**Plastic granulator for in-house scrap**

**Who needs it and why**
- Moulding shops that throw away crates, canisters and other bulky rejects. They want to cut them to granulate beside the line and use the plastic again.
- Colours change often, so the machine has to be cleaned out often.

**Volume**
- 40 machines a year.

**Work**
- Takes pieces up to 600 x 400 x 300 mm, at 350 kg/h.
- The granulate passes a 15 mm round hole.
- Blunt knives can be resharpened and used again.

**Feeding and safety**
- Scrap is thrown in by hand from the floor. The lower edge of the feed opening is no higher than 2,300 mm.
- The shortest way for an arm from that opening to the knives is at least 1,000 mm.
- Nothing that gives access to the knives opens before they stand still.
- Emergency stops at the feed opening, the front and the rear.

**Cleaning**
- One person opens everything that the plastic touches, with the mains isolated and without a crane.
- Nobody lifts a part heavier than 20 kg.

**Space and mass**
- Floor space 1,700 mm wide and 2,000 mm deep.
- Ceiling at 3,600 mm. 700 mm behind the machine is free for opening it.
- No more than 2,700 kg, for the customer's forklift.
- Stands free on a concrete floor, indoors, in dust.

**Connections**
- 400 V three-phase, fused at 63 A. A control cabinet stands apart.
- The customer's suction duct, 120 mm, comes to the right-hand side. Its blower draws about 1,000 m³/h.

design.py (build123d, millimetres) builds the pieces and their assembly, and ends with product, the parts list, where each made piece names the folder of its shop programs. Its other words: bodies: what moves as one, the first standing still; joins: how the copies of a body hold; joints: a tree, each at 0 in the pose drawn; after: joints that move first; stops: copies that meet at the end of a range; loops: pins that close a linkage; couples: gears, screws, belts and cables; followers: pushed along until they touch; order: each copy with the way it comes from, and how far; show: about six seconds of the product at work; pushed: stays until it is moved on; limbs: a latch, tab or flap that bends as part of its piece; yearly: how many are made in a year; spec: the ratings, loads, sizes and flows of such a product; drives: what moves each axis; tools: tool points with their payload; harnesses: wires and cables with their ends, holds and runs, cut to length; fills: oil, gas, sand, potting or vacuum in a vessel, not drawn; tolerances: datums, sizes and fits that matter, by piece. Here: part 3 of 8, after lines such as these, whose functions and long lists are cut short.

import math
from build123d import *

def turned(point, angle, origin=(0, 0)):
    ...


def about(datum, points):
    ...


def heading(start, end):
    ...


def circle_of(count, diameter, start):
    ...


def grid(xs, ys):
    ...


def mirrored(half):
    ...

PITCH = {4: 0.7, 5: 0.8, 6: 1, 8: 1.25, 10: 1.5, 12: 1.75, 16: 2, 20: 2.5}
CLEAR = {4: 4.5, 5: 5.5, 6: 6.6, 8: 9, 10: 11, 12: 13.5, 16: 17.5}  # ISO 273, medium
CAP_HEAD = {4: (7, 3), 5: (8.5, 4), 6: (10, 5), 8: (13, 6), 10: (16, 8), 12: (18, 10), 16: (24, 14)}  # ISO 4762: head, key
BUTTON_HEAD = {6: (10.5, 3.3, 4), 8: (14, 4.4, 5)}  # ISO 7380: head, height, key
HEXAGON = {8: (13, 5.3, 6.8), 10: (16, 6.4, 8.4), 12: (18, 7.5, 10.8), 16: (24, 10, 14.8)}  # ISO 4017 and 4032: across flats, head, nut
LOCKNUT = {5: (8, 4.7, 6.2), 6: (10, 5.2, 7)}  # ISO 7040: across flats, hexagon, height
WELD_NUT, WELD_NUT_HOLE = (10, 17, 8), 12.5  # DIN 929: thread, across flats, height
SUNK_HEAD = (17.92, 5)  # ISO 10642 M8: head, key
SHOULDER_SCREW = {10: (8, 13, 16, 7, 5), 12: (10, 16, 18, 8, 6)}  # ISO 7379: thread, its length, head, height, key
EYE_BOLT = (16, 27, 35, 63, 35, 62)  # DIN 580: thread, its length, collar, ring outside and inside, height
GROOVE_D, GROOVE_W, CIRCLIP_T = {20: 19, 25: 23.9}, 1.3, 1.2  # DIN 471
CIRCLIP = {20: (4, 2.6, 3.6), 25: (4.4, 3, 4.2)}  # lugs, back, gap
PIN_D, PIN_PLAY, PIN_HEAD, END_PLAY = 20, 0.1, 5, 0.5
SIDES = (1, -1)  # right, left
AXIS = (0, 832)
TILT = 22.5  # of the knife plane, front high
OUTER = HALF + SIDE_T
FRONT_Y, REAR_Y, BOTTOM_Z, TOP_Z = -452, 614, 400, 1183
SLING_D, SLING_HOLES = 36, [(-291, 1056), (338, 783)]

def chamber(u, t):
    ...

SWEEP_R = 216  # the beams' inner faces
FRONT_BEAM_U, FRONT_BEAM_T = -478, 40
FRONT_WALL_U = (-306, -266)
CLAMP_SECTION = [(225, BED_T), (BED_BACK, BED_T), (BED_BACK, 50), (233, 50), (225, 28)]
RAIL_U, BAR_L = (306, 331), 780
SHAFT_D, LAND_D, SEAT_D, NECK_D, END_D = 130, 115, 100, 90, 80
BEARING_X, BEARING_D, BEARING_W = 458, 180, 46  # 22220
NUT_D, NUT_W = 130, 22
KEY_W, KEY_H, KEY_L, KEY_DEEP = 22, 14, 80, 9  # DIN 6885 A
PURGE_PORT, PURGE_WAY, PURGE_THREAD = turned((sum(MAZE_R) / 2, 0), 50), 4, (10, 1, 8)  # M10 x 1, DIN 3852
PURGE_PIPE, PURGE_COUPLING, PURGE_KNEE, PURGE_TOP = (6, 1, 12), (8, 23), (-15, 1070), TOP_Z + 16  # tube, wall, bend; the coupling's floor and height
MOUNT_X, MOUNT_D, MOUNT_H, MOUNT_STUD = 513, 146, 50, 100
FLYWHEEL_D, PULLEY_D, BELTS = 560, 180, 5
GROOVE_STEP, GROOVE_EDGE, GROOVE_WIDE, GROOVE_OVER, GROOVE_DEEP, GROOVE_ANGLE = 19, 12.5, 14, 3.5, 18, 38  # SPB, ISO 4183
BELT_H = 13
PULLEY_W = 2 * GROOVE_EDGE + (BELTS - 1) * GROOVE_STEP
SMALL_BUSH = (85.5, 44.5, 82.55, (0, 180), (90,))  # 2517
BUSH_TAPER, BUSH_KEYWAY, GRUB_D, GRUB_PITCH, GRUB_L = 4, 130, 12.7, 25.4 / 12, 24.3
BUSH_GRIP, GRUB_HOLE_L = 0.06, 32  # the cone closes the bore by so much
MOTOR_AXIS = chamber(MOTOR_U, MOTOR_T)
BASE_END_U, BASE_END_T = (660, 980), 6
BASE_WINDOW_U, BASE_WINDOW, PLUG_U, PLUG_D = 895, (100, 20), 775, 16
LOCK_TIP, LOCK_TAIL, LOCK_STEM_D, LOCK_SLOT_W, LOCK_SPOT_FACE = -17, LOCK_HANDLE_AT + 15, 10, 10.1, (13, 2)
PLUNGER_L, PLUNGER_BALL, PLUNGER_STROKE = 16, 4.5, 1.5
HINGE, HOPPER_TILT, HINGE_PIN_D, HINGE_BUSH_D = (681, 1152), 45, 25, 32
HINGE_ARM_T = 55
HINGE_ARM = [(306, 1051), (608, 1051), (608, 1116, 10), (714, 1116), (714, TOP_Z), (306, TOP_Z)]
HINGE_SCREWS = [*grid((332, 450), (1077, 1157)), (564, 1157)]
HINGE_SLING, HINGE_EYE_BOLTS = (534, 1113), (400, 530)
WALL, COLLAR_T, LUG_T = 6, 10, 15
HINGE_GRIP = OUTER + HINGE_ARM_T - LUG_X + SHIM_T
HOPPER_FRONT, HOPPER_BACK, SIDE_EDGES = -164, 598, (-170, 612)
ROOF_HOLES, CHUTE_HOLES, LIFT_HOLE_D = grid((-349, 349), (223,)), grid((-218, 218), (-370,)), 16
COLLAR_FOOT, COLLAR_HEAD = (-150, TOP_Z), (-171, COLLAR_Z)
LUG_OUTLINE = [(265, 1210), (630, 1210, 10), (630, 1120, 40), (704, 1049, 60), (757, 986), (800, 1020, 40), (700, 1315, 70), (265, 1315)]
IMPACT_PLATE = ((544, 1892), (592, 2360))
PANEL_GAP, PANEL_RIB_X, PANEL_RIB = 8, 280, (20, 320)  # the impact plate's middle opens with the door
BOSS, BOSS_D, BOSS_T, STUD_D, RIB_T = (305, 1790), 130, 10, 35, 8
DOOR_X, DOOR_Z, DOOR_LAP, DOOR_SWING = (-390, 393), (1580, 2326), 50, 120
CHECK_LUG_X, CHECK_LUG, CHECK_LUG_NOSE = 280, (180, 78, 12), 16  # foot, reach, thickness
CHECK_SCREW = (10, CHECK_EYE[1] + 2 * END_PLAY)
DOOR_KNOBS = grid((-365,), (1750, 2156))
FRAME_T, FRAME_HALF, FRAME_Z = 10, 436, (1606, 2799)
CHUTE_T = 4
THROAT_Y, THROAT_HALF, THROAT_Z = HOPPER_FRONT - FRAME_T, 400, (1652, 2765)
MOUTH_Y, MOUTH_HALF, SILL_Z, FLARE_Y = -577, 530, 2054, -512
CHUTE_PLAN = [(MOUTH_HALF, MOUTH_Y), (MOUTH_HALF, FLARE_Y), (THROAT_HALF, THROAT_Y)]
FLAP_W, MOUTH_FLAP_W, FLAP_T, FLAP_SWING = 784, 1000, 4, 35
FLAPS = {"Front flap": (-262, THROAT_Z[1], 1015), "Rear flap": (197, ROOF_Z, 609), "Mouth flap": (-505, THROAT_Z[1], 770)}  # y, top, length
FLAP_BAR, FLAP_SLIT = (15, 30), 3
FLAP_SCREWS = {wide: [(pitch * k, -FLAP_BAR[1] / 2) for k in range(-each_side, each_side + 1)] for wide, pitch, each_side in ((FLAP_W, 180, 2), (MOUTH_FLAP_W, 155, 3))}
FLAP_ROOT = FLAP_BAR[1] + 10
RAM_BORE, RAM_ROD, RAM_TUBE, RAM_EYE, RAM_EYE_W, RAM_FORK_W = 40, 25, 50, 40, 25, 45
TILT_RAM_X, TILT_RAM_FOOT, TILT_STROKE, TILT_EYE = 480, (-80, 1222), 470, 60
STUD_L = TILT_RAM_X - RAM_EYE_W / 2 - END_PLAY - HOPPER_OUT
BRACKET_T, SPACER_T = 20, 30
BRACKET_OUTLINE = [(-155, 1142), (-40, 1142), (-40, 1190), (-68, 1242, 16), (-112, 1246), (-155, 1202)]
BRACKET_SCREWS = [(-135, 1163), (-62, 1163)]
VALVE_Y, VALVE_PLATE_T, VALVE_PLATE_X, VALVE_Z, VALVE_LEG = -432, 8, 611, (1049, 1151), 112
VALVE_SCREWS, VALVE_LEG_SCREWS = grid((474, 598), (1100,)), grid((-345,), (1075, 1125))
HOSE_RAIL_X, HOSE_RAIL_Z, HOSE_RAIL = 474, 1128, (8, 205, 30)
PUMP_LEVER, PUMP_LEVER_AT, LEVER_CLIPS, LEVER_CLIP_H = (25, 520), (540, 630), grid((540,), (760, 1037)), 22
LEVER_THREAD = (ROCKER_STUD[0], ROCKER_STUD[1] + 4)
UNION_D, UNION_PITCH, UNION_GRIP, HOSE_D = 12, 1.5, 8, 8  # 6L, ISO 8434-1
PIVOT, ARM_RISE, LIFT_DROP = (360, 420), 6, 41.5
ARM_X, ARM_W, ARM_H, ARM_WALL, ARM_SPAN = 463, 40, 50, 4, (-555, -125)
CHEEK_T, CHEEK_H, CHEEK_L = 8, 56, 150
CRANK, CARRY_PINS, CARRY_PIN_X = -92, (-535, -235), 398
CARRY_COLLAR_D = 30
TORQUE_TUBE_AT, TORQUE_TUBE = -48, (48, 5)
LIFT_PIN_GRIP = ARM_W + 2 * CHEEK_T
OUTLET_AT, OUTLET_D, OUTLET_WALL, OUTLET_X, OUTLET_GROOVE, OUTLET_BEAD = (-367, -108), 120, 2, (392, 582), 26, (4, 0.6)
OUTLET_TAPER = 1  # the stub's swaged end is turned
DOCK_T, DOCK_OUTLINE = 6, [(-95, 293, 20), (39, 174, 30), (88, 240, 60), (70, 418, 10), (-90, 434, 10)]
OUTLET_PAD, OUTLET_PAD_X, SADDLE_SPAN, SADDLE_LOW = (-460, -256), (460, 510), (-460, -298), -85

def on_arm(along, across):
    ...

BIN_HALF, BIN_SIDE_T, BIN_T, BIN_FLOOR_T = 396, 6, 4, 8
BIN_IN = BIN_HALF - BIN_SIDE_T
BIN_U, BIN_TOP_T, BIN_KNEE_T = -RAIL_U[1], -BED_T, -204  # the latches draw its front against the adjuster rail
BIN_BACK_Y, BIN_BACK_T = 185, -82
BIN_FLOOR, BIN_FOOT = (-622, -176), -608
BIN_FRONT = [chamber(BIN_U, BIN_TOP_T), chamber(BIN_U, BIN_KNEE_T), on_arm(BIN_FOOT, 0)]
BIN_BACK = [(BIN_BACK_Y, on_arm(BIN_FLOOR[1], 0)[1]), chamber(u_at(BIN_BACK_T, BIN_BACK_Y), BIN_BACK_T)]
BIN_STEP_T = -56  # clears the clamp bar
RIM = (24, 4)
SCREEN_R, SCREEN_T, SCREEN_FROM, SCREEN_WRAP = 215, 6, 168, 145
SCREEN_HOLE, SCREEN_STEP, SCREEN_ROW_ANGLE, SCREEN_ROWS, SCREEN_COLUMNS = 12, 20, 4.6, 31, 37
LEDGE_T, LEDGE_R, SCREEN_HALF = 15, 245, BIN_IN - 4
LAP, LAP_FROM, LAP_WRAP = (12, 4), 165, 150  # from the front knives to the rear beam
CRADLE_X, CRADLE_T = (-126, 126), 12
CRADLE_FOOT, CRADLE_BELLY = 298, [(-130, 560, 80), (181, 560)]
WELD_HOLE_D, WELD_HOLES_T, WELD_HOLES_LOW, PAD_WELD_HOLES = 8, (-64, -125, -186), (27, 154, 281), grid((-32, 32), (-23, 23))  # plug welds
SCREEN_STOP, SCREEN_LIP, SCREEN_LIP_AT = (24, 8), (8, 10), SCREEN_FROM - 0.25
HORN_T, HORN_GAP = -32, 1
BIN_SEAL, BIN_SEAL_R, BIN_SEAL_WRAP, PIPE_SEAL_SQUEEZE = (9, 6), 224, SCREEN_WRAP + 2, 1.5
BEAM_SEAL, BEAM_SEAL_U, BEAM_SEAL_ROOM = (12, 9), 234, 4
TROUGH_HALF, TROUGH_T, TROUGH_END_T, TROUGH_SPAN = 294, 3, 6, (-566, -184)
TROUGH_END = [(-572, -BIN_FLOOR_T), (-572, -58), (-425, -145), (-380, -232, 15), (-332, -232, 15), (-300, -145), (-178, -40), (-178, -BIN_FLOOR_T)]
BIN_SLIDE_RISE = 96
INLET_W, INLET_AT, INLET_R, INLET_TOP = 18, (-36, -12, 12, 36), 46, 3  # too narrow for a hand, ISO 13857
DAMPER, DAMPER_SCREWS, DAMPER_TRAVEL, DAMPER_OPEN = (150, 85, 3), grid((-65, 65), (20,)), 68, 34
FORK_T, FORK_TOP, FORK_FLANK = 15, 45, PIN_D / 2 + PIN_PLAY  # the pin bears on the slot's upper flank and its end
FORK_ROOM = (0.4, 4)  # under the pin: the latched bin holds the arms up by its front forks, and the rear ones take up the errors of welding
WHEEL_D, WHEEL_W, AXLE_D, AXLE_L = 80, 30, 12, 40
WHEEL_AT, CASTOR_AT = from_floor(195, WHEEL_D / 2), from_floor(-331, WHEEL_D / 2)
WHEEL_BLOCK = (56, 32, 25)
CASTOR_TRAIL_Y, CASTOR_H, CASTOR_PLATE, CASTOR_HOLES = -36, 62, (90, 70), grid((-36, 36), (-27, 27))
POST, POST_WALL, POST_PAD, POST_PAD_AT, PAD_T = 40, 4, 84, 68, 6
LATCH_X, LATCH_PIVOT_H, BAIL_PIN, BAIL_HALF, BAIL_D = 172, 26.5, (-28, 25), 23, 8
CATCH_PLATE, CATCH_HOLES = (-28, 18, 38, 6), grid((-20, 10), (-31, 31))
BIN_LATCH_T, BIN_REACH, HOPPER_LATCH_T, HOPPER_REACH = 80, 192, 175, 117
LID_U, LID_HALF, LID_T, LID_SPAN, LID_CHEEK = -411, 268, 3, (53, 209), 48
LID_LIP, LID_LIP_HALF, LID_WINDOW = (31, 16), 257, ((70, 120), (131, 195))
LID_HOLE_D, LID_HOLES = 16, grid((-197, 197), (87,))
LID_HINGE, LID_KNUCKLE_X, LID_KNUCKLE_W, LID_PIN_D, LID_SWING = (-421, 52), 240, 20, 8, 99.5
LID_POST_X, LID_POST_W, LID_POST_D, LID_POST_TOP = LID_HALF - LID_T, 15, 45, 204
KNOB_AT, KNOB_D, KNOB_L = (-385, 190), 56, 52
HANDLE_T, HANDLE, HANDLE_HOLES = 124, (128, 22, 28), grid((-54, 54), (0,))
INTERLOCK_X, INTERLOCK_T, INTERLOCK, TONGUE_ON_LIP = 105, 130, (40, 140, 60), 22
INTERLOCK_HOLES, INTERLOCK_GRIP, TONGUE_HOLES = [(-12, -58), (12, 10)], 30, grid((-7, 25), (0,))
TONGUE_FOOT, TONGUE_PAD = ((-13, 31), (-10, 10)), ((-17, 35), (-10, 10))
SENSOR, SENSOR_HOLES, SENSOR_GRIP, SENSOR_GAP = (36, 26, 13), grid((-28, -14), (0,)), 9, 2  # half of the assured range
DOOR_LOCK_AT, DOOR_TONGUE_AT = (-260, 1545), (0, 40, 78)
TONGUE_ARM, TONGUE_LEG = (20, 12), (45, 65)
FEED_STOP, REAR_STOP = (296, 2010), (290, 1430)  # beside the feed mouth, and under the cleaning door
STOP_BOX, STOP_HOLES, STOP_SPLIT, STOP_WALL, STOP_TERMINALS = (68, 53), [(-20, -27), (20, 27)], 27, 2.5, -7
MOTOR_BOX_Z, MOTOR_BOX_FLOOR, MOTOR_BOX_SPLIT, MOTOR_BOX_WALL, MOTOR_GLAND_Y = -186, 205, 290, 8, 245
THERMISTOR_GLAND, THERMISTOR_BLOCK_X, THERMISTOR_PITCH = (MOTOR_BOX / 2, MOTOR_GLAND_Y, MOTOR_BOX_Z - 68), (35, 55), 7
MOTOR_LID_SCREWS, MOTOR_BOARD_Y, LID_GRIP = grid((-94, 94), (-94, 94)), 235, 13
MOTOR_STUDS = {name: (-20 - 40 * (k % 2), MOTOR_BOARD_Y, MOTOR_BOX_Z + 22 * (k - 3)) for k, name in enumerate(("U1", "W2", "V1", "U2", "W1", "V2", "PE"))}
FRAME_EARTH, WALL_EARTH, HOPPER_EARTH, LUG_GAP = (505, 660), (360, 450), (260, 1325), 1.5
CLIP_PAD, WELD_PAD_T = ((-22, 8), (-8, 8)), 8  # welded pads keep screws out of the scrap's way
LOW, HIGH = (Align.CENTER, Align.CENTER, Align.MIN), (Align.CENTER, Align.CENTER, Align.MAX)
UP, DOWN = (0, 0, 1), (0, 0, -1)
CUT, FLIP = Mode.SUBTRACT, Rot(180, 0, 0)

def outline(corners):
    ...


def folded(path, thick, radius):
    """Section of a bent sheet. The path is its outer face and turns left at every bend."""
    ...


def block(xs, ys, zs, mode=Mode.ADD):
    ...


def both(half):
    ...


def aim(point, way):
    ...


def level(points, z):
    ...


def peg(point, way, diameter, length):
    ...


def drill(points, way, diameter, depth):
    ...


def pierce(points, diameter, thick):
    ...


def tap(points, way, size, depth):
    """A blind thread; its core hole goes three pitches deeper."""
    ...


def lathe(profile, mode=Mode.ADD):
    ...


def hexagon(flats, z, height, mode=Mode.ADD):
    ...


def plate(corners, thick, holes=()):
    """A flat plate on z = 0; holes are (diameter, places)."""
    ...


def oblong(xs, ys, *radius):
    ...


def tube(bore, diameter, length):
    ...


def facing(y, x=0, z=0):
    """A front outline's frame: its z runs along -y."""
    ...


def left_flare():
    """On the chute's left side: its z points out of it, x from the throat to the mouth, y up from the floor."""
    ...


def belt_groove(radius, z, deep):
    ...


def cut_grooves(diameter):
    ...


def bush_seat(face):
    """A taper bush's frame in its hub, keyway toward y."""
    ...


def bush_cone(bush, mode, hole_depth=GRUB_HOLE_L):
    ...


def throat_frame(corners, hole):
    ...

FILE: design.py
def make_panel_rib():
    back = [turned((along, -WALL), heading(*IMPACT_PLATE)) for along in PANEL_RIB]
    return plate([*back, *[(HOPPER_BACK + WALL - IMPACT_PLATE[0][0], z) for _, z in back[::-1]]], RIB_T)


def make_hopper_lug():
    """With the cylinders unpinned, its tail meets the side plate's rear edge a degree past full tilt."""
    return plate(about(HINGE, LUG_OUTLINE), LUG_T, [(HINGE_BUSH_D, [(0, 0)])])


def make_hinge_arm():
    with BuildPart() as arm:
        extrude(outline(about(HINGE, HINGE_ARM)), HINGE_ARM_T)
        pierce([(0, 0)], HINGE_PIN_D, HINGE_ARM_T)
        pierce(about(HINGE, HINGE_SCREWS), CLEAR[16], HINGE_ARM_T)
        pierce(about(HINGE, [HINGE_SLING]), SLING_D + 4, HINGE_ARM_T)
        tap(level(about(HINGE, grid(HINGE_EYE_BOLTS, (TOP_Z,))), HINGE_ARM_T / 2), (0, -1, 0), 8, 16)
    return arm.part


def make_boss_disc():
    return tube(STUD_D + 0.2, BOSS_D, BOSS_T)


def pin_end(diameter, start, grip):
    """Flank of a pin from start on, with the groove for its circlip."""
    r, groove, seat = (diameter - PIN_PLAY) / 2, GROOVE_D[diameter] / 2, start + grip + END_PLAY
    return [(r, start), (r, seat), (groove, seat), (groove, seat + GROOVE_W), (r, seat + GROOVE_W), (r, seat + 4), (r - 1, seat + 5), (0, seat + 5)]


def make_boss_stud():
    with BuildPart() as stud:
        lathe([(0, 0), (STUD_D / 2, 0), (STUD_D / 2, STUD_L), *pin_end(PIN_D, STUD_L, RAM_EYE_W + END_PLAY)])
    return stud.part


def make_boss_rib():
    long, high = (BOSS_D - STUD_D) / 2 - 4, STUD_L - BOSS_T - 4
    return plate([(0, 0), (long, 0), (long, 3), (3, high), (0, high)], RIB_T)


def make_catch_wedge():
    """Brings the hopper's catch into the plane of the chamber's front wall."""
    foot, head = ((t - HOPPER_LATCH_T - HOPPER_REACH, FRONT_WALL_U[0] - u) for u, t in (turned(p, TILT) for p in about(AXIS, [COLLAR_FOOT, COLLAR_HEAD])))
    low, high = CATCH_PLATE[0] - 3, CATCH_PLATE[1] + 3
    back = [(t, foot[1] + (t - foot[0]) * math.tan(math.radians(heading(foot, head)))) for t in (high, foot[0] + 4)]
    with BuildPart() as wedge:
        extrude(Plane.XZ * outline([(low, 0), (high, 0), *back]), CATCH_PLATE[2] + 3, both=True)
        tap(level(CATCH_HOLES, 0), DOWN, 6, 8)
    return wedge.part


def make_cleaning_door():
    return plate(about((0, DOOR_Z[0]), oblong(DOOR_X, DOOR_Z, 6)), WALL, [(CLEAR[10], about((0, DOOR_Z[0]), DOOR_KNOBS))])


def make_check_lug():
    """One on the door's top edge and one on the hopper's back hold the door check."""
    (foot, reach, thick), r = CHECK_LUG, CHECK_LUG_NOSE
    return plate(mirrored([(foot / 2, -reach), (foot / 2, WALL - reach), (r, r, r)]), thick, [(SHOULDER_SCREW[CHECK_SCREW[0]][0], [(0, 0)])])


def make_tongue_bracket():
    """Reaches down from the door, and holds the tongue in the guard lock under it."""
    (wide, thick), (near, far), tip, door = TONGUE_ARM, TONGUE_LEG, TONGUE_PAD[0][0], WALL - DOOR_TONGUE_AT[2]
    with BuildPart() as bracket:
        extrude(outline([(tip, 0), (near, 0, 6), (near, door), (far, door), (far, thick, 10), (tip, thick)]), wide / 2, both=True)
        drill([(x, 0, 0) for x, _ in TONGUE_HOLES], (0, 1, 0), 4, thick)
    return bracket.part


def make_sensor_pad():
    long, wide, _ = SENSOR
    return plate(oblong((-long, -5), both(wide / 2), 2), WELD_PAD_T, [(4, SENSOR_HOLES)])


def make_clip_pad():
    return plate(oblong(*CLIP_PAD, 2), WELD_PAD_T, [(5, [(0, 0)])])


# ---- Feed chute
def make_chute_flange():
    return throat_frame(oblong(both(FRAME_HALF), FRAME_Z), CLEAR[8])


def make_chute_roof():
    return plate(about((0, THROAT_Y), mirrored(CHUTE_PLAN)), CHUTE_T, [(LIFT_HOLE_D, about((0, THROAT_Y), CHUTE_HOLES))])


def make_chute_floor():
    stretch = math.dist((MOUTH_Y, SILL_Z), (THROAT_Y, THROAT_Z[0])) / (THROAT_Y - MOUTH_Y)
    return plate(mirrored([(x, (THROAT_Y - y) * stretch) for x, y in CHUTE_PLAN]), CHUTE_T)


def make_right_chute_side():
    lip, knee, root = about(CHUTE_PLAN[2], CHUTE_PLAN)
    rise = (SILL_Z - THROAT_Z[0]) / (THROAT_Y - MOUTH_Y)
    flare, long = heading(root, knee), math.dist(root, knee)
    lift = CHUTE_T * abs(math.cos(math.radians(flare))) * rise  # the inner face meets the floor first
    edge, relief = lift - knee[1] * rise, CHUTE_T  # a notch keeps the slanted edge out of the bend
    with BuildPart() as wall:
        extrude(folded([lip, knee, root], CHUTE_T, CHUTE_T), THROAT_Z[1] - THROAT_Z[0])
        flared = Plane(origin=(0, 0, 0), x_dir=(*turned((1, 0), flare), 0), z_dir=(*turned((0, -1), flare), 0))
        under_flare = [(0, 0), (long, 0), *grid((long, long - relief), [edge + relief]), (long - relief, edge - (edge - lift) * relief / long), (0, lift)]
        extrude(flared * outline(under_flare), 2 * CHUTE_T, both=True, mode=CUT)
        under_lip = [(knee[1], 0), (knee[1], edge + relief), (-(edge + relief) / rise, edge + relief), (lip[1], -lip[1] * rise), (lip[1], 0)]
        extrude(Plane.YZ.offset(lip[0]) * outline(under_lip), 2 * CHUTE_T, both=True, mode=CUT)
    return wall.part


def make_left_chute_side():
    right = make_right_chute_side()
    with BuildPart() as wall:
        add(right)
        mirror(about=Plane.YZ, mode=Mode.REPLACE)
        with Locations(left_flare()):
            drill(level([turned(p, -90, FEED_STOP) for p in STOP_HOLES], 0), DOWN, 4, CHUTE_T)
    return wall.part


def flap_strip(length, thick, hole, wide=FLAP_W):
    return plate(oblong(both(wide / 2), (-length, 0)), thick, [(hole, FLAP_SCREWS[wide])])


def make_flap_bar():
    return flap_strip(FLAP_BAR[1], FLAP_BAR[0], 8)


def make_flap_strip():
    return flap_strip(FLAP_BAR[1], CHUTE_T, CLEAR[8])


def make_front_flap():
    return flap_strip(FLAPS["Front flap"][2], FLAP_T, CLEAR[8])


def make_rear_flap():
    return flap_strip(FLAPS["Rear flap"][2], FLAP_T, CLEAR[8])


def make_mouth_flap_bar():
    return flap_strip(FLAP_BAR[1], FLAP_BAR[0], 8, MOUTH_FLAP_W)


def make_mouth_flap_strip():
    return flap_strip(FLAP_BAR[1], CHUTE_T, CLEAR[8], MOUTH_FLAP_W)


def make_mouth_flap():
    """Two slits let its middle swing into the narrower throat."""
    length = FLAPS["Mouth flap"][2]
    sheet = flap_strip(length, FLAP_T, CLEAR[8], MOUTH_FLAP_W)
    with BuildPart() as flap:
        add(sheet)
        with BuildSketch():
            with Locations(*grid(both((FLAP_W + FLAP_SLIT) / 2), (-length,))):
                SlotCenterToCenter(2 * (length - FLAP_ROOT), FLAP_SLIT, rotation=90)
        extrude(amount=FLAP_T, mode=CUT)
    return flap.part


# ---- Pins and brackets
def headed_pin(diameter, grip):
    with BuildPart() as pin:
        lathe([(0, -PIN_HEAD), (diameter / 2 + 3, -PIN_HEAD), (diameter / 2 + 4.5, 1.5 - PIN_HEAD), (diameter / 2 + 4.5, 0), *pin_end(diameter, 0, grip)])
    return pin.part


def make_hinge_pin():
    return headed_pin(HINGE_PIN_D, HINGE_GRIP)


def make_fork_pin():
    return headed_pin(PIN_D, RAM_FORK_W)


def make_lift_pin():
    return headed_pin(PIN_D, LIFT_PIN_GRIP)


def make_cylinder_bracket():
    return plate(about(TILT_RAM_FOOT, BRACKET_OUTLINE), BRACKET_T, [(PIN_D, [(0, 0)]), (CLEAR[16], about(TILT_RAM_FOOT, BRACKET_SCREWS))])


def make_bracket_spacer():
    (front, low), (rear, _) = BRACKET_OUTLINE[:2]
    return plate(about(TILT_RAM_FOOT, oblong((front + 3, rear), (low, TOP_Z))), SPACER_T, [(CLEAR[16], about(TILT_RAM_FOOT, BRACKET_SCREWS))])


def make_hose_rail():
    thick, long, high = HOSE_RAIL
    return plate(oblong((-long, 0), (0, high)), thick)


def make_valve_bracket():
    with BuildPart() as bracket:
        extrude(folded([(0, VALVE_LEG), (0, 0), (VALVE_PLATE_X - OUTER, 0)], VALVE_PLATE_T, 1.5 * VALVE_PLATE_T), VALVE_Z[1] - VALVE_Z[0])
        drill([(x - OUTER, 0, z - VALVE_Z[0]) for x, z in VALVE_SCREWS], (0, 1, 0), 8, VALVE_PLATE_T)
        drill([(0, y - VALVE_Y, z - VALVE_Z[0]) for y, z in VALVE_LEG_SCREWS], (1, 0, 0), CLEAR[8], VALVE_PLATE_T)
    return bracket.part


def make_pump_lever():
    """Screws onto the stud of the pump's rocker. Stowed, it hangs by its grip on the upper clip."""
    diameter, long = PUMP_LEVER
    with BuildPart() as lever:
        Cylinder(diameter / 2, long, align=LOW)
        tap([(0, 0, 0)], UP, *LEVER_THREAD)
    return lever.part


# ---- Lift
def make_lift_arm():
    with BuildPart() as arm:
        with BuildSketch(Plane.YZ):
            RectangleRounded(ARM_H, ARM_W, 1.5 * ARM_WALL)
            RectangleRounded(ARM_H - 2 * ARM_WALL, ARM_W - 2 * ARM_WALL, ARM_WALL / 2, mode=CUT)
        extrude(amount=ARM_SPAN[1] - ARM_SPAN[0])
        drill([(at - ARM_SPAN[0], 0, -ARM_W / 2) for at in CARRY_PINS], UP, PIN_D + 0.25, ARM_W)
    return arm.part


def make_arm_cheek():
    r = CHEEK_H / 2
    return plate([(-CHEEK_L, -r), (r, -r, r - 1), (r, r, r - 1), (-CHEEK_L, r)], CHEEK_T, [(PIN_D, [(0, 0), (CRANK, 0)])])


def make_torque_tube():
    return tube(TORQUE_TUBE[0] - 2 * TORQUE_TUBE[1], TORQUE_TUBE[0], 2 * ARM_X - LIFT_PIN_GRIP)


def carrying_pin_flank():
    """From the inner end. The cone centres the bin's fork, and the shoulder lies against the arm."""
    r, collar = PIN_D / 2, CARRY_COLLAR_D / 2
    fork, arm, end = (x - CARRY_PIN_X for x in (BIN_HALF + FORK_T + END_PLAY, ARM_X - ARM_W / 2, ARM_X + ARM_W / 2 + 3))
    return [(r - 1, 0), (r, 1), (r, fork), (collar, fork + collar - r), (collar, arm), (r, arm), (r, end - 1), (r - 1, end)]


def make_carrying_pin():
    flank = carrying_pin_flank()
    with BuildPart() as pin:
        lathe([(0, 0), *flank, (0, flank[-1][1])])
    return pin.part


def make_outlet_pad():
    return plate(oblong((0, OUTLET_PAD_X[1] - OUTLET_PAD_X[0]), (0, OUTLET_PAD[1] - OUTLET_PAD[0]), 2), PAD_T)


def make_outlet_saddle():
    with BuildPart() as saddle:
        extrude(outline(about(OUTLET_AT, oblong(SADDLE_SPAN, (SADDLE_LOW, -ARM_H / 2 - PAD_T)))), PAD_T)
        pierce([(0, 0)], OUTLET_D, PAD_T)
    return saddle.part


def make_outlet_stub():
    """Spigot for a 120 mm suction duct, which is clamped on and keeps hands from the screen."""
    long, bore = OUTLET_X[1] - OUTLET_X[0], OUTLET_D / 2 - OUTLET_WALL
    with BuildPart() as stub:
        lathe([(bore, 0), (OUTLET_D / 2, 0), (OUTLET_D / 2, long - OUTLET_GROOVE), (OUTLET_D / 2 - OUTLET_TAPER, long), (bore, long)])
        lathe(oblong((OUTLET_D / 2 - OUTLET_BEAD[1], OUTLET_D / 2), (long - OUTLET_GROOVE - OUTLET_BEAD[0], long - OUTLET_GROOVE)), CUT)
    return stub.part


def make_docking_plate():
    return plate(about(on_arm(*OUTLET_AT), DOCK_OUTLINE), DOCK_T, [(OUTLET_D + 0.2, [(0, 0)])])

# ---- Screen bin
def horn():
    """Rises behind the front clamp bar, whose slant stands square to the way that the bin rolls out, and so locks the shut bin."""
    crest, toe = CLAMP_SECTION[3:]
    lean = (crest[0] - toe[0]) / (crest[1] - toe[1])
    return [*[chamber(HORN_GAP - toe[0] + (t + toe[1]) * lean, t) for t in (BIN_STEP_T, HORN_T)], chamber(-SCREEN_R / 2, HORN_T)]


def cut_cradle():
    """The seats of the screen and of its lip."""
    Cylinder(SCREEN_R + SCREEN_T, 2 * CRADLE_T, mode=CUT)
    extrude(outline([turned(p, SCREEN_LIP_AT) for p in oblong((SWEEP_R, SWEEP_R + SCREEN_LIP[0]), (-SCREEN_LIP[1], 0))]), CRADLE_T, both=True, mode=CUT)


def make_bin_side():
    corners = [*BIN_FRONT, *BIN_BACK, chamber(0, BIN_BACK_T), *horn()[::-1], chamber(-RAIL_U[0], BIN_STEP_T), chamber(-RAIL_U[0], BIN_TOP_T)]
    with BuildPart() as wall:
        extrude(outline(about(AXIS, corners)), BIN_SIDE_T)
        cut_cradle()
        fillet(wall.edges().filter_by(Axis.Z).sort_by_distance(turned((SCREEN_R, 0), LAP_FROM + LAP_WRAP))[0], 10)  # swings past the lap strip
    return wall.part


def below_knee(along, inward=0):
    return turned((along, inward), heading(*BIN_FRONT[1:]), BIN_FRONT[1])


def make_bin_front():
    catches = [(*turned((BIN_U, BIN_LATCH_T - BIN_REACH - t), -TILT), x + dx) for x in both(LATCH_X) for t, dx in CATCH_HOLES]
    columns, upper, lower = (*CRADLE_X, *both(BIN_IN)), (*turned((1, 0), -TILT), 0), (*turned((0, 1), heading(*BIN_FRONT[1:])), 0)
    with BuildPart() as wall:
        extrude(folded(about(AXIS, BIN_FRONT), BIN_T, BIN_T), BIN_IN, both=True)
        drill(catches, upper, CLEAR[6], BIN_T)
        drill([(*turned((BIN_U, t), -TILT), x) for t, x in grid(WELD_HOLES_T, columns)], upper, WELD_HOLE_D, BIN_T)
        drill([(*about(AXIS, [below_knee(s)])[0], x) for s, x in grid(WELD_HOLES_LOW, columns)], lower, WELD_HOLE_D, BIN_T)
    return wall.part


def make_bin_back():
    return plate(oblong(both(BIN_IN), (0.5, math.dist(*BIN_BACK) - BEAM_SEAL_ROOM)), BIN_T)


def make_bin_rim():
    return plate(oblong(both(BIN_HALF), (-RIM[0], 0)), RIM[1])


def make_bin_floor():
    with BuildPart() as floor:
        block(both(BIN_HALF), (0, BIN_FLOOR[1] - BIN_FLOOR[0]), (0, BIN_FLOOR_T))
        mouth = oblong(both(TROUGH_HALF - 2), (TROUGH_SPAN[0] + 10 - BIN_FLOOR[0], TROUGH_SPAN[1] - 10 - BIN_FLOOR[0]), 5)
        extrude(outline(mouth), BIN_FLOOR_T, mode=CUT)
    return floor.part


def make_bin_slide():
    """Sheds the granulate from the bin's end into the trough, at 45 degrees."""
    front_lean = math.tan(math.radians(heading(BIN_FRONT[2], BIN_FRONT[1]) + ARM_RISE - 90))
    front, rear = BIN_FOOT + 4.7, BIN_FLOOR[1] - 4.5
    long = BIN_SLIDE_RISE * math.sqrt(2)
    corners = [(front, 0), (rear, 0), (rear - BIN_SLIDE_RISE * math.tan(math.radians(ARM_RISE)), long), (front - BIN_SLIDE_RISE * front_lean, long)]
    with BuildPart() as slide:
        extrude(outline(about((OUTLET_AT[0], 0), corners)), TROUGH_T / 2, both=True)
    return slide.part


def cradle_outline():
    end, wall_y = SCREEN_FROM + SCREEN_WRAP, BIN_BACK_Y - BIN_T
    bend = heading(*BIN_FRONT[1:]) - heading(*BIN_FRONT[:2])
    front = [chamber(BIN_U + BIN_T, BIN_STEP_T), (*below_knee(BIN_T * math.tan(math.radians(bend / 2)), BIN_T), 2 * BIN_T), below_knee(CRADLE_FOOT, BIN_T)]
    return outline(about(AXIS, [*front, *CRADLE_BELLY, (wall_y, AXIS[1] + wall_y * math.tan(math.radians(end))), AXIS, *horn()[::-1]]))


def make_cradle_rib():
    with BuildPart() as rib:
        extrude(cradle_outline(), CRADLE_T / 2, both=True)
        cut_cradle()
    return rib.part


def make_screen_ledge():
    """Inside the bin's side, it carries the screen's end and floors the joint with the lap strip."""
    with BuildPart() as ledge:
        extrude(cradle_outline(), LEDGE_T / 2, both=True)
        Cylinder(LEDGE_R, LEDGE_T, mode=Mode.INTERSECT)
        cut_cradle()
    return ledge.part


def make_screen_stop():
    with BuildPart() as bar:
        block((0, SCREEN_STOP[0]), (0, SCREEN_STOP[1]), both(SCREEN_HALF))
    return bar.part


def make_screen_lip():
    """Takes the rotor's drag. With the stop it traps the screen, which slides out endwise once the bin is withdrawn."""
    with BuildPart() as bar:
        block((0, SCREEN_LIP[0]), (-SCREEN_LIP[1], 0), both(SCREEN_HALF))
    return bar.part


def make_screen():
    first = (SCREEN_WRAP - (SCREEN_ROWS - 1) * SCREEN_ROW_ANGLE) / 2
    holes = [Rot(0, 0, first + row * SCREEN_ROW_ANGLE) * Pos(SCREEN_R, 0, (k - SCREEN_COLUMNS / 2 + 0.25 + row % 2 / 2) * SCREEN_STEP) * Rot(0, 90, 0)
             for row in range(SCREEN_ROWS) for k in range(SCREEN_COLUMNS)]
    with BuildPart() as screen:
        revolve(Plane.XZ * outline(oblong((SCREEN_R, SCREEN_R + SCREEN_T), both(SCREEN_HALF))), Axis.Z, SCREEN_WRAP)
        with Locations(*holes):
            Cylinder(SCREEN_HOLE / 2, 3 * SCREEN_T, mode=CUT)
    return screen.part


def make_bin_seal():
    """Keeps back the dust that passes behind the lap strip. Drawn free; fitted, it is a quarter lower."""
    wide, high = BIN_SEAL
    with BuildPart() as seal:
        revolve(Plane.XZ * outline(oblong((BIN_SEAL_R, BIN_SEAL_R + wide), (0, high))), Axis.Z, BIN_SEAL_WRAP)
    return seal.part


def make_beam_seal():
    """Under the rear beam. Drawn free; the bin's back squeezes it by a third."""
    wide, high = BEAM_SEAL
    with BuildPart() as seal:
        block(both(wide / 2), (-high, 0), both(BIN_IN - 1))
    return seal.part


def make_trough():
    """One bend about the outlet's axis."""
    outer = OUTLET_D / 2 - OUTLET_WALL + TROUGH_T
    lips = about(OUTLET_AT, [(at, -BIN_FLOOR_T - 2.2) for at in TROUGH_SPAN])
    normals = [heading((0, 0), p) + way * math.degrees(math.acos(outer / math.hypot(*p))) for p, way in zip(lips, SIDES)]
    half = (normals[1] - normals[0]) % 360 / 2
    keel = turned((outer / math.cos(math.radians(half)), 0), normals[0] + half)
    with BuildPart() as trough:
        extrude(folded([lips[0], keel, lips[1]], TROUGH_T, outer - TROUGH_T), TROUGH_HALF, both=True)
    return trough.part


def trough_end(holes):
    axle = turned(about(on_arm(*OUTLET_AT), [WHEEL_AT])[0], ARM_RISE)
    return plate(about(OUTLET_AT, TROUGH_END), TROUGH_END_T, [(AXLE_D + 0.5, [axle]), *holes])


def make_closed_trough_end():
    """Its slots let in the air that sweeps the trough's keel."""
    blank = trough_end([(6, DAMPER_SCREWS)])
    with BuildPart() as end:
        add(blank)
        with BuildSketch():
            for along in INLET_AT:
                SlotCenterPoint((along, (INLET_TOP - math.sqrt(INLET_R ** 2 - along ** 2)) / 2), (along, INLET_TOP), INLET_W)
        extrude(amount=TROUGH_END_T, mode=CUT)
    return end.part


def make_damper():
    """Slides over the air inlet, and shares the air between trough and screen."""
    wide, high, thick = DAMPER
    with BuildPart() as slide:
        with BuildSketch():
            RectangleRounded(wide, high, 6)
            with Locations(*[(along, 0) for along, _ in DAMPER_SCREWS]):
                SlotCenterToCenter(DAMPER_TRAVEL, CLEAR[6], rotation=90, mode=CUT)
        extrude(amount=thick)
    return slide.part


def make_open_trough_end():
    return trough_end([(OUTLET_D + 0.2, [(0, 0)])])


def make_bin_pipe():
    return tube(OUTLET_D - 2 * OUTLET_WALL, OUTLET_D, OUTLET_X[0] - 2 - TROUGH_HALF)


def bin_fork(room):
    low = -PIN_D / 2 - room
    slot = [(30, -19), (16, low), (-FORK_FLANK, low, PIN_D / 2), (-FORK_FLANK, FORK_FLANK, PIN_D / 2), (16, FORK_FLANK), (30, 15)]
    return plate([(-30, -26, 8), (30, -26), *slot, (30, FORK_TOP, 8), (-30, FORK_TOP, 8)], FORK_T)


def make_bin_fork():
    return bin_fork(FORK_ROOM[0])


def make_rear_bin_fork():
    return bin_fork(FORK_ROOM[1])


def make_wheel_block():
    long, wide, thick = WHEEL_BLOCK
    return plate(oblong((wide / 2 - long, wide / 2), both(wide / 2), 4), thick, [(10, [(0, 0)])])


def make_castor_pad():
    return plate(oblong(both(POST_PAD / 2), both(POST_PAD / 2), 3), PAD_T, [(WELD_HOLE_D, PAD_WELD_HOLES)])


def make_castor_post():
    """Square tube, mitred to the pad on the bin's lower face."""
    mitre = heading(BIN_FRONT[1], BIN_FRONT[2]) + LIFT_DROP
    foot = turned((CASTOR_TRAIL_Y, CASTOR_H + PAD_T), -LIFT_DROP, CASTOR_AT)
    long = (-turned(about(BIN_FRONT[1], [foot])[0], -heading(BIN_FRONT[1], BIN_FRONT[2]))[1] - PAD_T) / math.cos(math.radians(mitre))
    with BuildPart() as post:
        with BuildSketch():
            RectangleRounded(POST, POST, 1.5 * POST_WALL)
            RectangleRounded(POST - 2 * POST_WALL, POST - 2 * POST_WALL, POST_WALL / 2, mode=CUT)
        extrude(amount=long + POST)
        split(bisect_by=Plane(origin=(0, 0, long), z_dir=(-math.sin(math.radians(mitre)), 0, math.cos(math.radians(mitre)))), keep=Keep.BOTTOM)
    return post.part


def make_castor_seat():
    return plate(oblong(both(CASTOR_PLATE[0] / 2 + 2), both(CASTOR_PLATE[1] / 2 + 2), 3), PAD_T, [(6, CASTOR_HOLES)])


# ---- Latch cover
def tongue_seat():
    """Under the cover's lip."""
    return Pos(INTERLOCK_X, LID_SPAN[1] - LID_SPAN[0]) * Rot(heading((0, 0), (LID_LIP[1], -LID_LIP[0])), 0, 0) * Pos(0, TONGUE_ON_LIP, -LID_T)


def make_latch_cover():
    """Its outer face lies on z = 0 and its lower edge on y = 0."""
    high = LID_SPAN[1] - LID_SPAN[0]
    knob = (KNOB_AT[1] - LID_SPAN[0], LID_U - KNOB_AT[0])
    with BuildPart() as cover:
        channel = [(LID_HALF, -LID_CHEEK), (LID_HALF, 0), (-LID_HALF, 0), (-LID_HALF, -LID_CHEEK)]
        extrude(Plane.XZ * folded(channel, LID_T, LID_T), 6 - high)
        extrude(Plane.YZ * folded([(high + LID_LIP[1], -LID_LIP[0]), (high, 0), (high - 10, 0)], LID_T, LID_T), LID_LIP_HALF, both=True)
        with BuildSketch(Plane.YZ.offset(LID_HALF)):  # open slot for the clamping knob
            SlotCenterPoint((knob[0] - 7, -LID_CHEEK), knob, 14)
        extrude(amount=-LID_T, mode=CUT)
        drill([(x, HANDLE_T - LID_SPAN[0], 0) for x, _ in HANDLE_HOLES], DOWN, CLEAR[6], LID_T)
        extrude(outline(about((0, LID_SPAN[0]), oblong(*LID_WINDOW, 2))), -LID_T, mode=CUT)  # for the guard lock's lamp
        drill(level(about((0, LID_SPAN[0]), LID_HOLES), 0), DOWN, LID_HOLE_D, LID_T)
        with Locations(tongue_seat()):
            pierce(TONGUE_HOLES, CLEAR[4], LID_T)
    return cover.part


def make_tongue_pad():
    """Under the cover's lip, it gives the tongue's screws their thread."""
    return plate(oblong(*TONGUE_PAD, 2), PAD_T, [(4, TONGUE_HOLES)])


def make_cover_post():
    """The shut cover lies on its front edge."""
    with BuildPart() as post:
        block((0, LID_POST_D), (0, LID_POST_TOP - FRONT_BEAM_T), (0, LID_POST_W))
        chamfer(post.edges().filter_by(Axis.Y).group_by(Axis.X)[0].sort_by(Axis.Z)[-1], LID_T)
        pierce(about((LID_U + LID_T, FRONT_BEAM_T), [KNOB_AT]), 10, LID_POST_W)
    return post.part


def make_hinge_block():
    r, foot = LID_U - LID_HINGE[0] - 1, FRONT_BEAM_T - LID_HINGE[1]
    return plate(mirrored([(r, foot), (r, r, r - 0.5)]), LID_KNUCKLE_W, [(LID_PIN_D + 0.2, [(0, 0)])])


def make_hinge_knuckle():
    r = LID_U - LID_HINGE[0]
    return plate([(r, 1 - r, r - 1), (r, r), (-r, r, r - 1), (-r, 1 - r, r - 1)], LID_KNUCKLE_W, [(LID_PIN_D - 0.02, [(0, 0)])])


# ---- Bought: fasteners
def cap_screw(size, length):
    head, key = CAP_HEAD[size]
    with BuildPart() as screw:
        lathe([(0, -length), (size / 2, -length), (size / 2, 0), (head / 2, 0), (head / 2, 0.9 * size), (head / 2 - 0.1 * size, size), (0, size)])
        hexagon(key, 0.45 * size, size, CUT)
    return screw.part


def button_screw(size, length):
    head, high, key = BUTTON_HEAD[size]
    with BuildPart() as screw:
        lathe([(0, -length), (size / 2, -length), (size / 2, 0), (head / 2, 0), (head / 2, 0.2 * high), (0.4 * head, 0.65 * high), (0.24 * head, high), (0, high)])
        hexagon(key, 0.4 * high, high, CUT)
    return screw.part


def make_wear_screw():
    head, key = SUNK_HEAD
    with BuildPart() as screw:
        lathe([(0, -20), (3.2, -20), (4, -19.2), (4, 4 - head / 2), (head / 2, 0), (0, 0)])
        hexagon(key, -3.5, 3.5, CUT)
    return screw.part


def set_screw(size, length):
    with BuildPart() as screw:
        Cylinder(size / 2, length, align=HIGH)
        hexagon(size / 2, -size / 2, size / 2, CUT)
    return screw.part


def make_plunger_body():
    r = PLUNGER_BALL / 2
    with BuildPart() as body:
        lathe([(0, -PLUNGER_L), (4, -PLUNGER_L), (4, -0.6), (3.4, 0), (r - 0.03, 0), (r + 0.05, -0.3), (r + 0.05, -10), (0, -10)])
        block(both(4), both(0.6), (-PLUNGER_L, 1.5 - PLUNGER_L), CUT)
    return body.part


def make_plunger_ball():
    with BuildPart() as ball:
        with Locations((0, 0, PLUNGER_STROKE - PLUNGER_BALL / 2)):
            Sphere(PLUNGER_BALL / 2)
    return ball.part


def hex_bolt(size, length):
    with BuildPart() as bolt:
        hexagon(HEXAGON[size][0], 0, HEXAGON[size][1])
        Cylinder(size / 2, length, align=HIGH)
    return bolt.part


def hex_nut(size):
    with BuildPart() as nut:
        hexagon(HEXAGON[size][0], 0, HEXAGON[size][2])
        pierce([(0, 0)], size, HEXAGON[size][2])
    return nut.part


def locknut(size):
    flats, body, high = LOCKNUT[size]
    with BuildPart() as nut:
        hexagon(flats, 0, body)
        lathe([(0, body), (0.47 * flats, body), (0.4 * flats, high), (0, high)])
        pierce([(0, 0)], size, high)
    return nut.part


def make_door_nut():
    """Its pilot stands in the wall's hole, below z = 0."""
    size, flats, high = WELD_NUT
    with BuildPart() as nut:
        hexagon(flats, 0, high)
        peg((0, 0, 0), DOWN, WELD_NUT_HOLE - 0.3, 0.5)
        Cylinder(size / 2, 2 * high, mode=CUT)
    return nut.part


def circlip(shaft):
    (lug, back, gap), inner = CIRCLIP[shaft], GROOVE_D[shaft] / 2
    with BuildPart() as clip:
        with BuildSketch() as flat:
            with Locations((0, 0.2 * back)):
                Circle(inner + 0.8 * back)
            with Locations(*grid(both(gap / 2 + 2), (-0.6 * inner,))):
                Rectangle(4, inner + lug, align=HIGH[1:])
            Circle(inner + lug, mode=Mode.INTERSECT)
            Circle(inner, mode=CUT)
            Rectangle(gap, inner + 2 * lug, align=HIGH[1:], mode=CUT)
            fillet(flat.vertices(), 0.15 * back)
        extrude(amount=CIRCLIP_T)
        pierce(grid(both(gap / 2 + 2), (-math.sqrt((inner + lug - 2) ** 2 - (gap / 2 + 2) ** 2),)), 2, CIRCLIP_T)
    return clip.part


def make_t_bolt():
    with BuildPart() as bolt:
        Box(28, 28, 10, align=HIGH)
        Cylinder(8, 63, align=LOW)
    return bolt.part


def shoulder_screw(diameter, length):
    size, long, head, high, key = SHOULDER_SCREW[diameter]
    r, crest, neck, top = diameter / 2, size / 2, size / 2 - 0.7 * PITCH[size], length + high
    with BuildPart() as screw:
        lathe([(0, -long), (crest - 0.9, -long), (crest, 0.9 - long), (crest, -2 * PITCH[size]), (neck, -2 * PITCH[size]), (neck, 0), (r, 0), (r, length - 2),
               (r - 0.35, length - 2), (r - 0.35, length), (head / 2, length), (head / 2, top - 0.7), (head / 2 - 0.7, top), (0, top)])
        hexagon(key, length + 3.1, high, CUT)
    return screw.part


def make_cover_pin():
    with BuildPart() as pin:
        Cylinder(LID_PIN_D / 2, 2 * LID_KNUCKLE_W, align=LOW)
    return pin.part


def make_flywheel_key():
    with BuildPart() as key:
        with BuildSketch():
            SlotOverall(KEY_L, KEY_W)
        extrude(amount=KEY_H)
    return key.part


def barbed_shank(hole, grip):
    """Below z = 0; its barb snaps in behind a plate."""
    r = hole / 2
    return [(0, -grip - 3), (r - 0.6, -grip - 3), (r + 0.4, -grip), (r - 0.1, -grip), (r - 0.1, 0)]


def make_base_plug():
    r = PLUG_D / 2
    with BuildPart() as plug:
        lathe([*barbed_shank(PLUG_D, BASE_END_T), (r + 2, 0), (r + 2, 6, 4), (0, 6)])
        drill([(0, 0, 0)], DOWN, PLUG_D - 2.6, BASE_END_T + 3)
    return plug.part


def make_motor_eye_bolt():
    size, long, collar, outer, inner, high = EYE_BOLT
    with BuildPart() as bolt:
        lathe([(0, -long), (size / 2, -long), (size / 2, 0), (collar / 2, 0), (collar / 2, 6), (collar / 2 - 5, 11), (0, 11)])
        with Locations(facing(0, 0, high - outer / 2) * Rot(0, 0, 90)):
            Torus((outer + inner) / 4, (outer - inner) / 4)
        lathe(oblong((size / 2, collar), (-long, 0)), CUT)
    return bolt.part


def star_knob(length, stud):
    with BuildPart() as knob:
        lathe([(0, -stud), (5, -stud), (5, 0), (11, 0), (11, length - 26), (KNOB_D / 2, length - 16), (KNOB_D / 2, length, 5), (0, length)])
        pierce(circle_of(7, KNOB_D + 8, 0), 15, length)
    return knob.part


def make_lock_handle():
    with BuildPart() as handle:
        lathe([(0, -12), (4, -12), (4, 0), (LOCK_STEM_D / 2, 0), (LOCK_STEM_D / 2, 50), (0, 50)])
        with Locations((0, 0, 55)):
            Sphere(12.5)
    return handle.part


def bridge_handle():
    long, wide, high = HANDLE
    with BuildPart() as handle:
        extrude(Plane.XZ * outline(mirrored([(long / 2, 0), (long / 2, high, 8)])), wide / 2, both=True)
        extrude(Plane.XZ * outline(mirrored([(long / 2 - 20, 0), (long / 2 - 20, high - 8, 5)])), wide / 2, both=True, mode=CUT)
        pierce(HANDLE_HOLES, 6, 12)
    return handle.part


# ---- Bought: mounts, bearings and drive
def make_mount_cup():
    with BuildPart() as cup:
        lathe([(0, -11), (MOUNT_D / 2 - 5, -11), (MOUNT_D / 2 - 5, 12 - MOUNT_H), (MOUNT_D / 2, 12 - MOUNT_H), (MOUNT_D / 2, 0, 12), (8, 0), (8, MOUNT_STUD), (0, MOUNT_STUD)])
    return cup.part


def make_mount_pad():
    with BuildPart() as pad:
        lathe([(0, -MOUNT_H), (MOUNT_D / 2 - 5, -MOUNT_H, 3), (MOUNT_D / 2 - 5, -11), (0, -11)])
    return pad.part


def make_bearing_outer_ring():
    with BuildPart() as ring:
        lathe([(78, 0), (BEARING_D / 2, 0, 2), (BEARING_D / 2, BEARING_W, 2), (78, BEARING_W), (82, BEARING_W / 2, 80)])
        lathe(oblong((BEARING_D / 2 - 1.5, BEARING_D / 2), (BEARING_W / 2 - 4, BEARING_W / 2 + 4)), CUT)  # grease groove
    return ring.part


def make_bearing_inner_ring():
    """With its two rows of rollers as one body"""
    with BuildPart() as ring:
        lathe([(SEAT_D / 2, 0), (59, 0), (59, 4), (78.5, 4), (81.8, BEARING_W / 2, 80), (78.5, BEARING_W - 4), (59, BEARING_W - 4), (59, BEARING_W), (SEAT_D / 2, BEARING_W)])
    return ring.part


def make_bearing_nut():
    with BuildPart() as nut:
        lathe([(SEAT_D / 2, 0), (59, 0), (NUT_D / 2, 3), (NUT_D / 2, NUT_W), (SEAT_D / 2, NUT_W)])
        with PolarLocations(NUT_D / 2, 4):
            Box(8, 10, NUT_W, align=LOW, mode=CUT)
    return nut.part


def shaft_seal(bore, diameter, wide):
    r, rim = bore / 2, diameter / 2
    with BuildPart() as seal:
        lathe([(r + 2, 0), (rim, 0), (rim, wide), (rim - 2, wide), (rim - 2, 2), (r + 4, 2), (r + 3, wide - 2), (r, wide - 2), (r, wide - 4)])
    return seal.part


def make_grease_nipple():
    with BuildPart() as nipple:
        lathe([(0, -5.5), (2.4, -5.5), (3, -4.9), (3, 3), (2.45, 4.4), (2.45, 5.8), (3.25, 6.8), (3.25, 7.9), (1.6, 10.5), (0, 10.5)])
        with BuildSketch():
            RegularPolygon(3.5, 6, major_radius=False, rotation=30)
        extrude(amount=3)
        drill([(0, 0, -5.5)], UP, 2.5, 8.5)
    return nipple.part


def purge_stud():
    size, _, long = PURGE_THREAD
    Cylinder(size / 2, long, align=HIGH)
    Cylinder(6.9, 3, align=LOW)


def make_purge_screw():
    with BuildPart() as screw:
        purge_stud()
        hexagon(10, 3, 6)
    return screw.part


def make_purge_coupling():
    """With its nut and cutting ring as one body"""
    floor, high = PURGE_COUPLING
    with BuildPart() as coupling:
        purge_stud()
        hexagon(14, 3, 5)
        peg((0, 0, 0), UP, UNION_D, high)
        hexagon(14, high - 13, 13)
        drill([(0, 0, high)], DOWN, PURGE_PIPE[0], high - floor)
        drill([(0, 0, high)], DOWN, PURGE_WAY, high + PURGE_THREAD[2])
    return coupling.part


def make_purge_cap():
    """Drawn free; it is stretched over the pipe's end."""
    r = PURGE_PIPE[0] / 2
    with BuildPart() as cap:
        lathe([(0, 0), (r - 0.2, 0), (r - 0.2, -12), (r + 1.2, -12), (r + 1.2, 1.5, 1), (0, 1.5)])
    return cap.part


def taper_bush(size, bore, key_wide, key_deep):
    with BuildPart() as bush:
        bush_cone(size, Mode.ADD, GRUB_L)  # the screws' tips push it home
        pierce([(0, 0)], bore - BUSH_GRIP, size[1])
        with Locations(Rot(0, 0, BUSH_KEYWAY)):
            block((0, bore / 2 + key_deep), both(key_wide / 2), (0, size[1]), CUT)
            block((-size[0], 0), both(0.75), (0, size[1]), CUT)
    return bush.part


def make_bush_screw():
    with BuildPart() as screw:
        Cylinder(GRUB_D / 2, GRUB_L, align=LOW)
        hexagon(6, 0, 6, CUT)
    return screw.part


def make_motor_pulley():
    rim, web = PULLEY_D / 2 + GROOVE_OVER, PULLEY_W - SMALL_BUSH[1]
    with BuildPart() as pulley:
        lathe([(0, web), (rim - 28, web), (rim - 28, 0), (rim, 0), (rim, PULLEY_W), (0, PULLEY_W)])
        cut_grooves(PULLEY_D)
        with Locations(bush_seat(PULLEY_W)):
            bush_cone(SMALL_BUSH, CUT)
    return pulley.part


def make_v_belt():
    span, big, small = math.dist(AXIS, MOTOR_AXIS), FLYWHEEL_D / 2, PULLEY_D / 2
    leave = math.degrees(math.acos((big - small) / span))
    start, end = turned((big, 0), leave), turned((small, 0), leave, (span, 0))
    with BuildPart() as belt:
        with BuildLine() as pitch_line:
            Line(start, end)
            ThreePointArc(end, (span + small, 0), (end[0], -end[1]))
            Line((end[0], -end[1]), (start[0], -start[1]))
            ThreePointArc((start[0], -start[1]), (-big, 0), start)
        across = Plane(origin=(*start, 0), x_dir=(*turned((1, 0), leave), 0), z_dir=(*turned((0, -1), leave), 0))
        sweep(across * outline(belt_groove(0, 0, BELT_H)), path=pitch_line.wire())
    return belt.part


def box_room(wide, long, wall):
    """The inside of a cast box, which leaves a boss in each corner."""
    x, y = wide / 2 - wall, long / 2 - wall
    return outline(mirrored([(x - 14, -y), (x - 14, 14 - y, 6), (x, 14 - y), (x, y - 14), (x - 14, y - 14, 6), (x - 14, y)]))


def box_lid(wide, long, high, wall, screws):
    with BuildPart() as lid:
        extrude(outline(oblong(both(wide / 2), both(long / 2), 6)), high)
        fillet(lid.edges().group_by(Axis.Z)[-1], 3)
        extrude(box_room(wide, long, wall), high - wall, mode=CUT)
        pierce(screws, CLEAR[6], high)
        drill(level(screws, high), DOWN, 11, high - LID_GRIP)
    return lid.part


def motor_box(height):
    """A level of the terminal box, in the motor's frame."""
    return facing(height, 0, MOTOR_BOX_Z) * FLIP


def make_motor_terminal_board():
    """Seven M8 studs with their nuts."""
    with BuildPart() as board:
        block((-78, -2), (MOTOR_BOX_FLOOR, MOTOR_BOARD_Y), (MOTOR_BOX_Z - 80, MOTOR_BOX_Z + 80))
        for x, y, z in MOTOR_STUDS.values():
            peg((x, y, z), (0, 1, 0), 8, 16)
            extrude(aim((x, y + LUG_GAP, z), (0, 1, 0)) * outline(circle_of(6, 15, 0)), HEXAGON[8][2])
    return board.part


def make_motor_thermistor_block():
    """Two screw clamps, behind which the thermistors of the three windings lie in series."""
    _, y, z = THERMISTOR_GLAND
    with BuildPart() as clamps:
        block(THERMISTOR_BLOCK_X, (MOTOR_BOX_FLOOR, y + 10), (z - 9, z + 9))
        drill([(THERMISTOR_BLOCK_X[1] - 5, y + 10, z + step) for step in both(THERMISTOR_PITCH / 2)], (0, -1, 0), 4, 4)
    return clamps.part
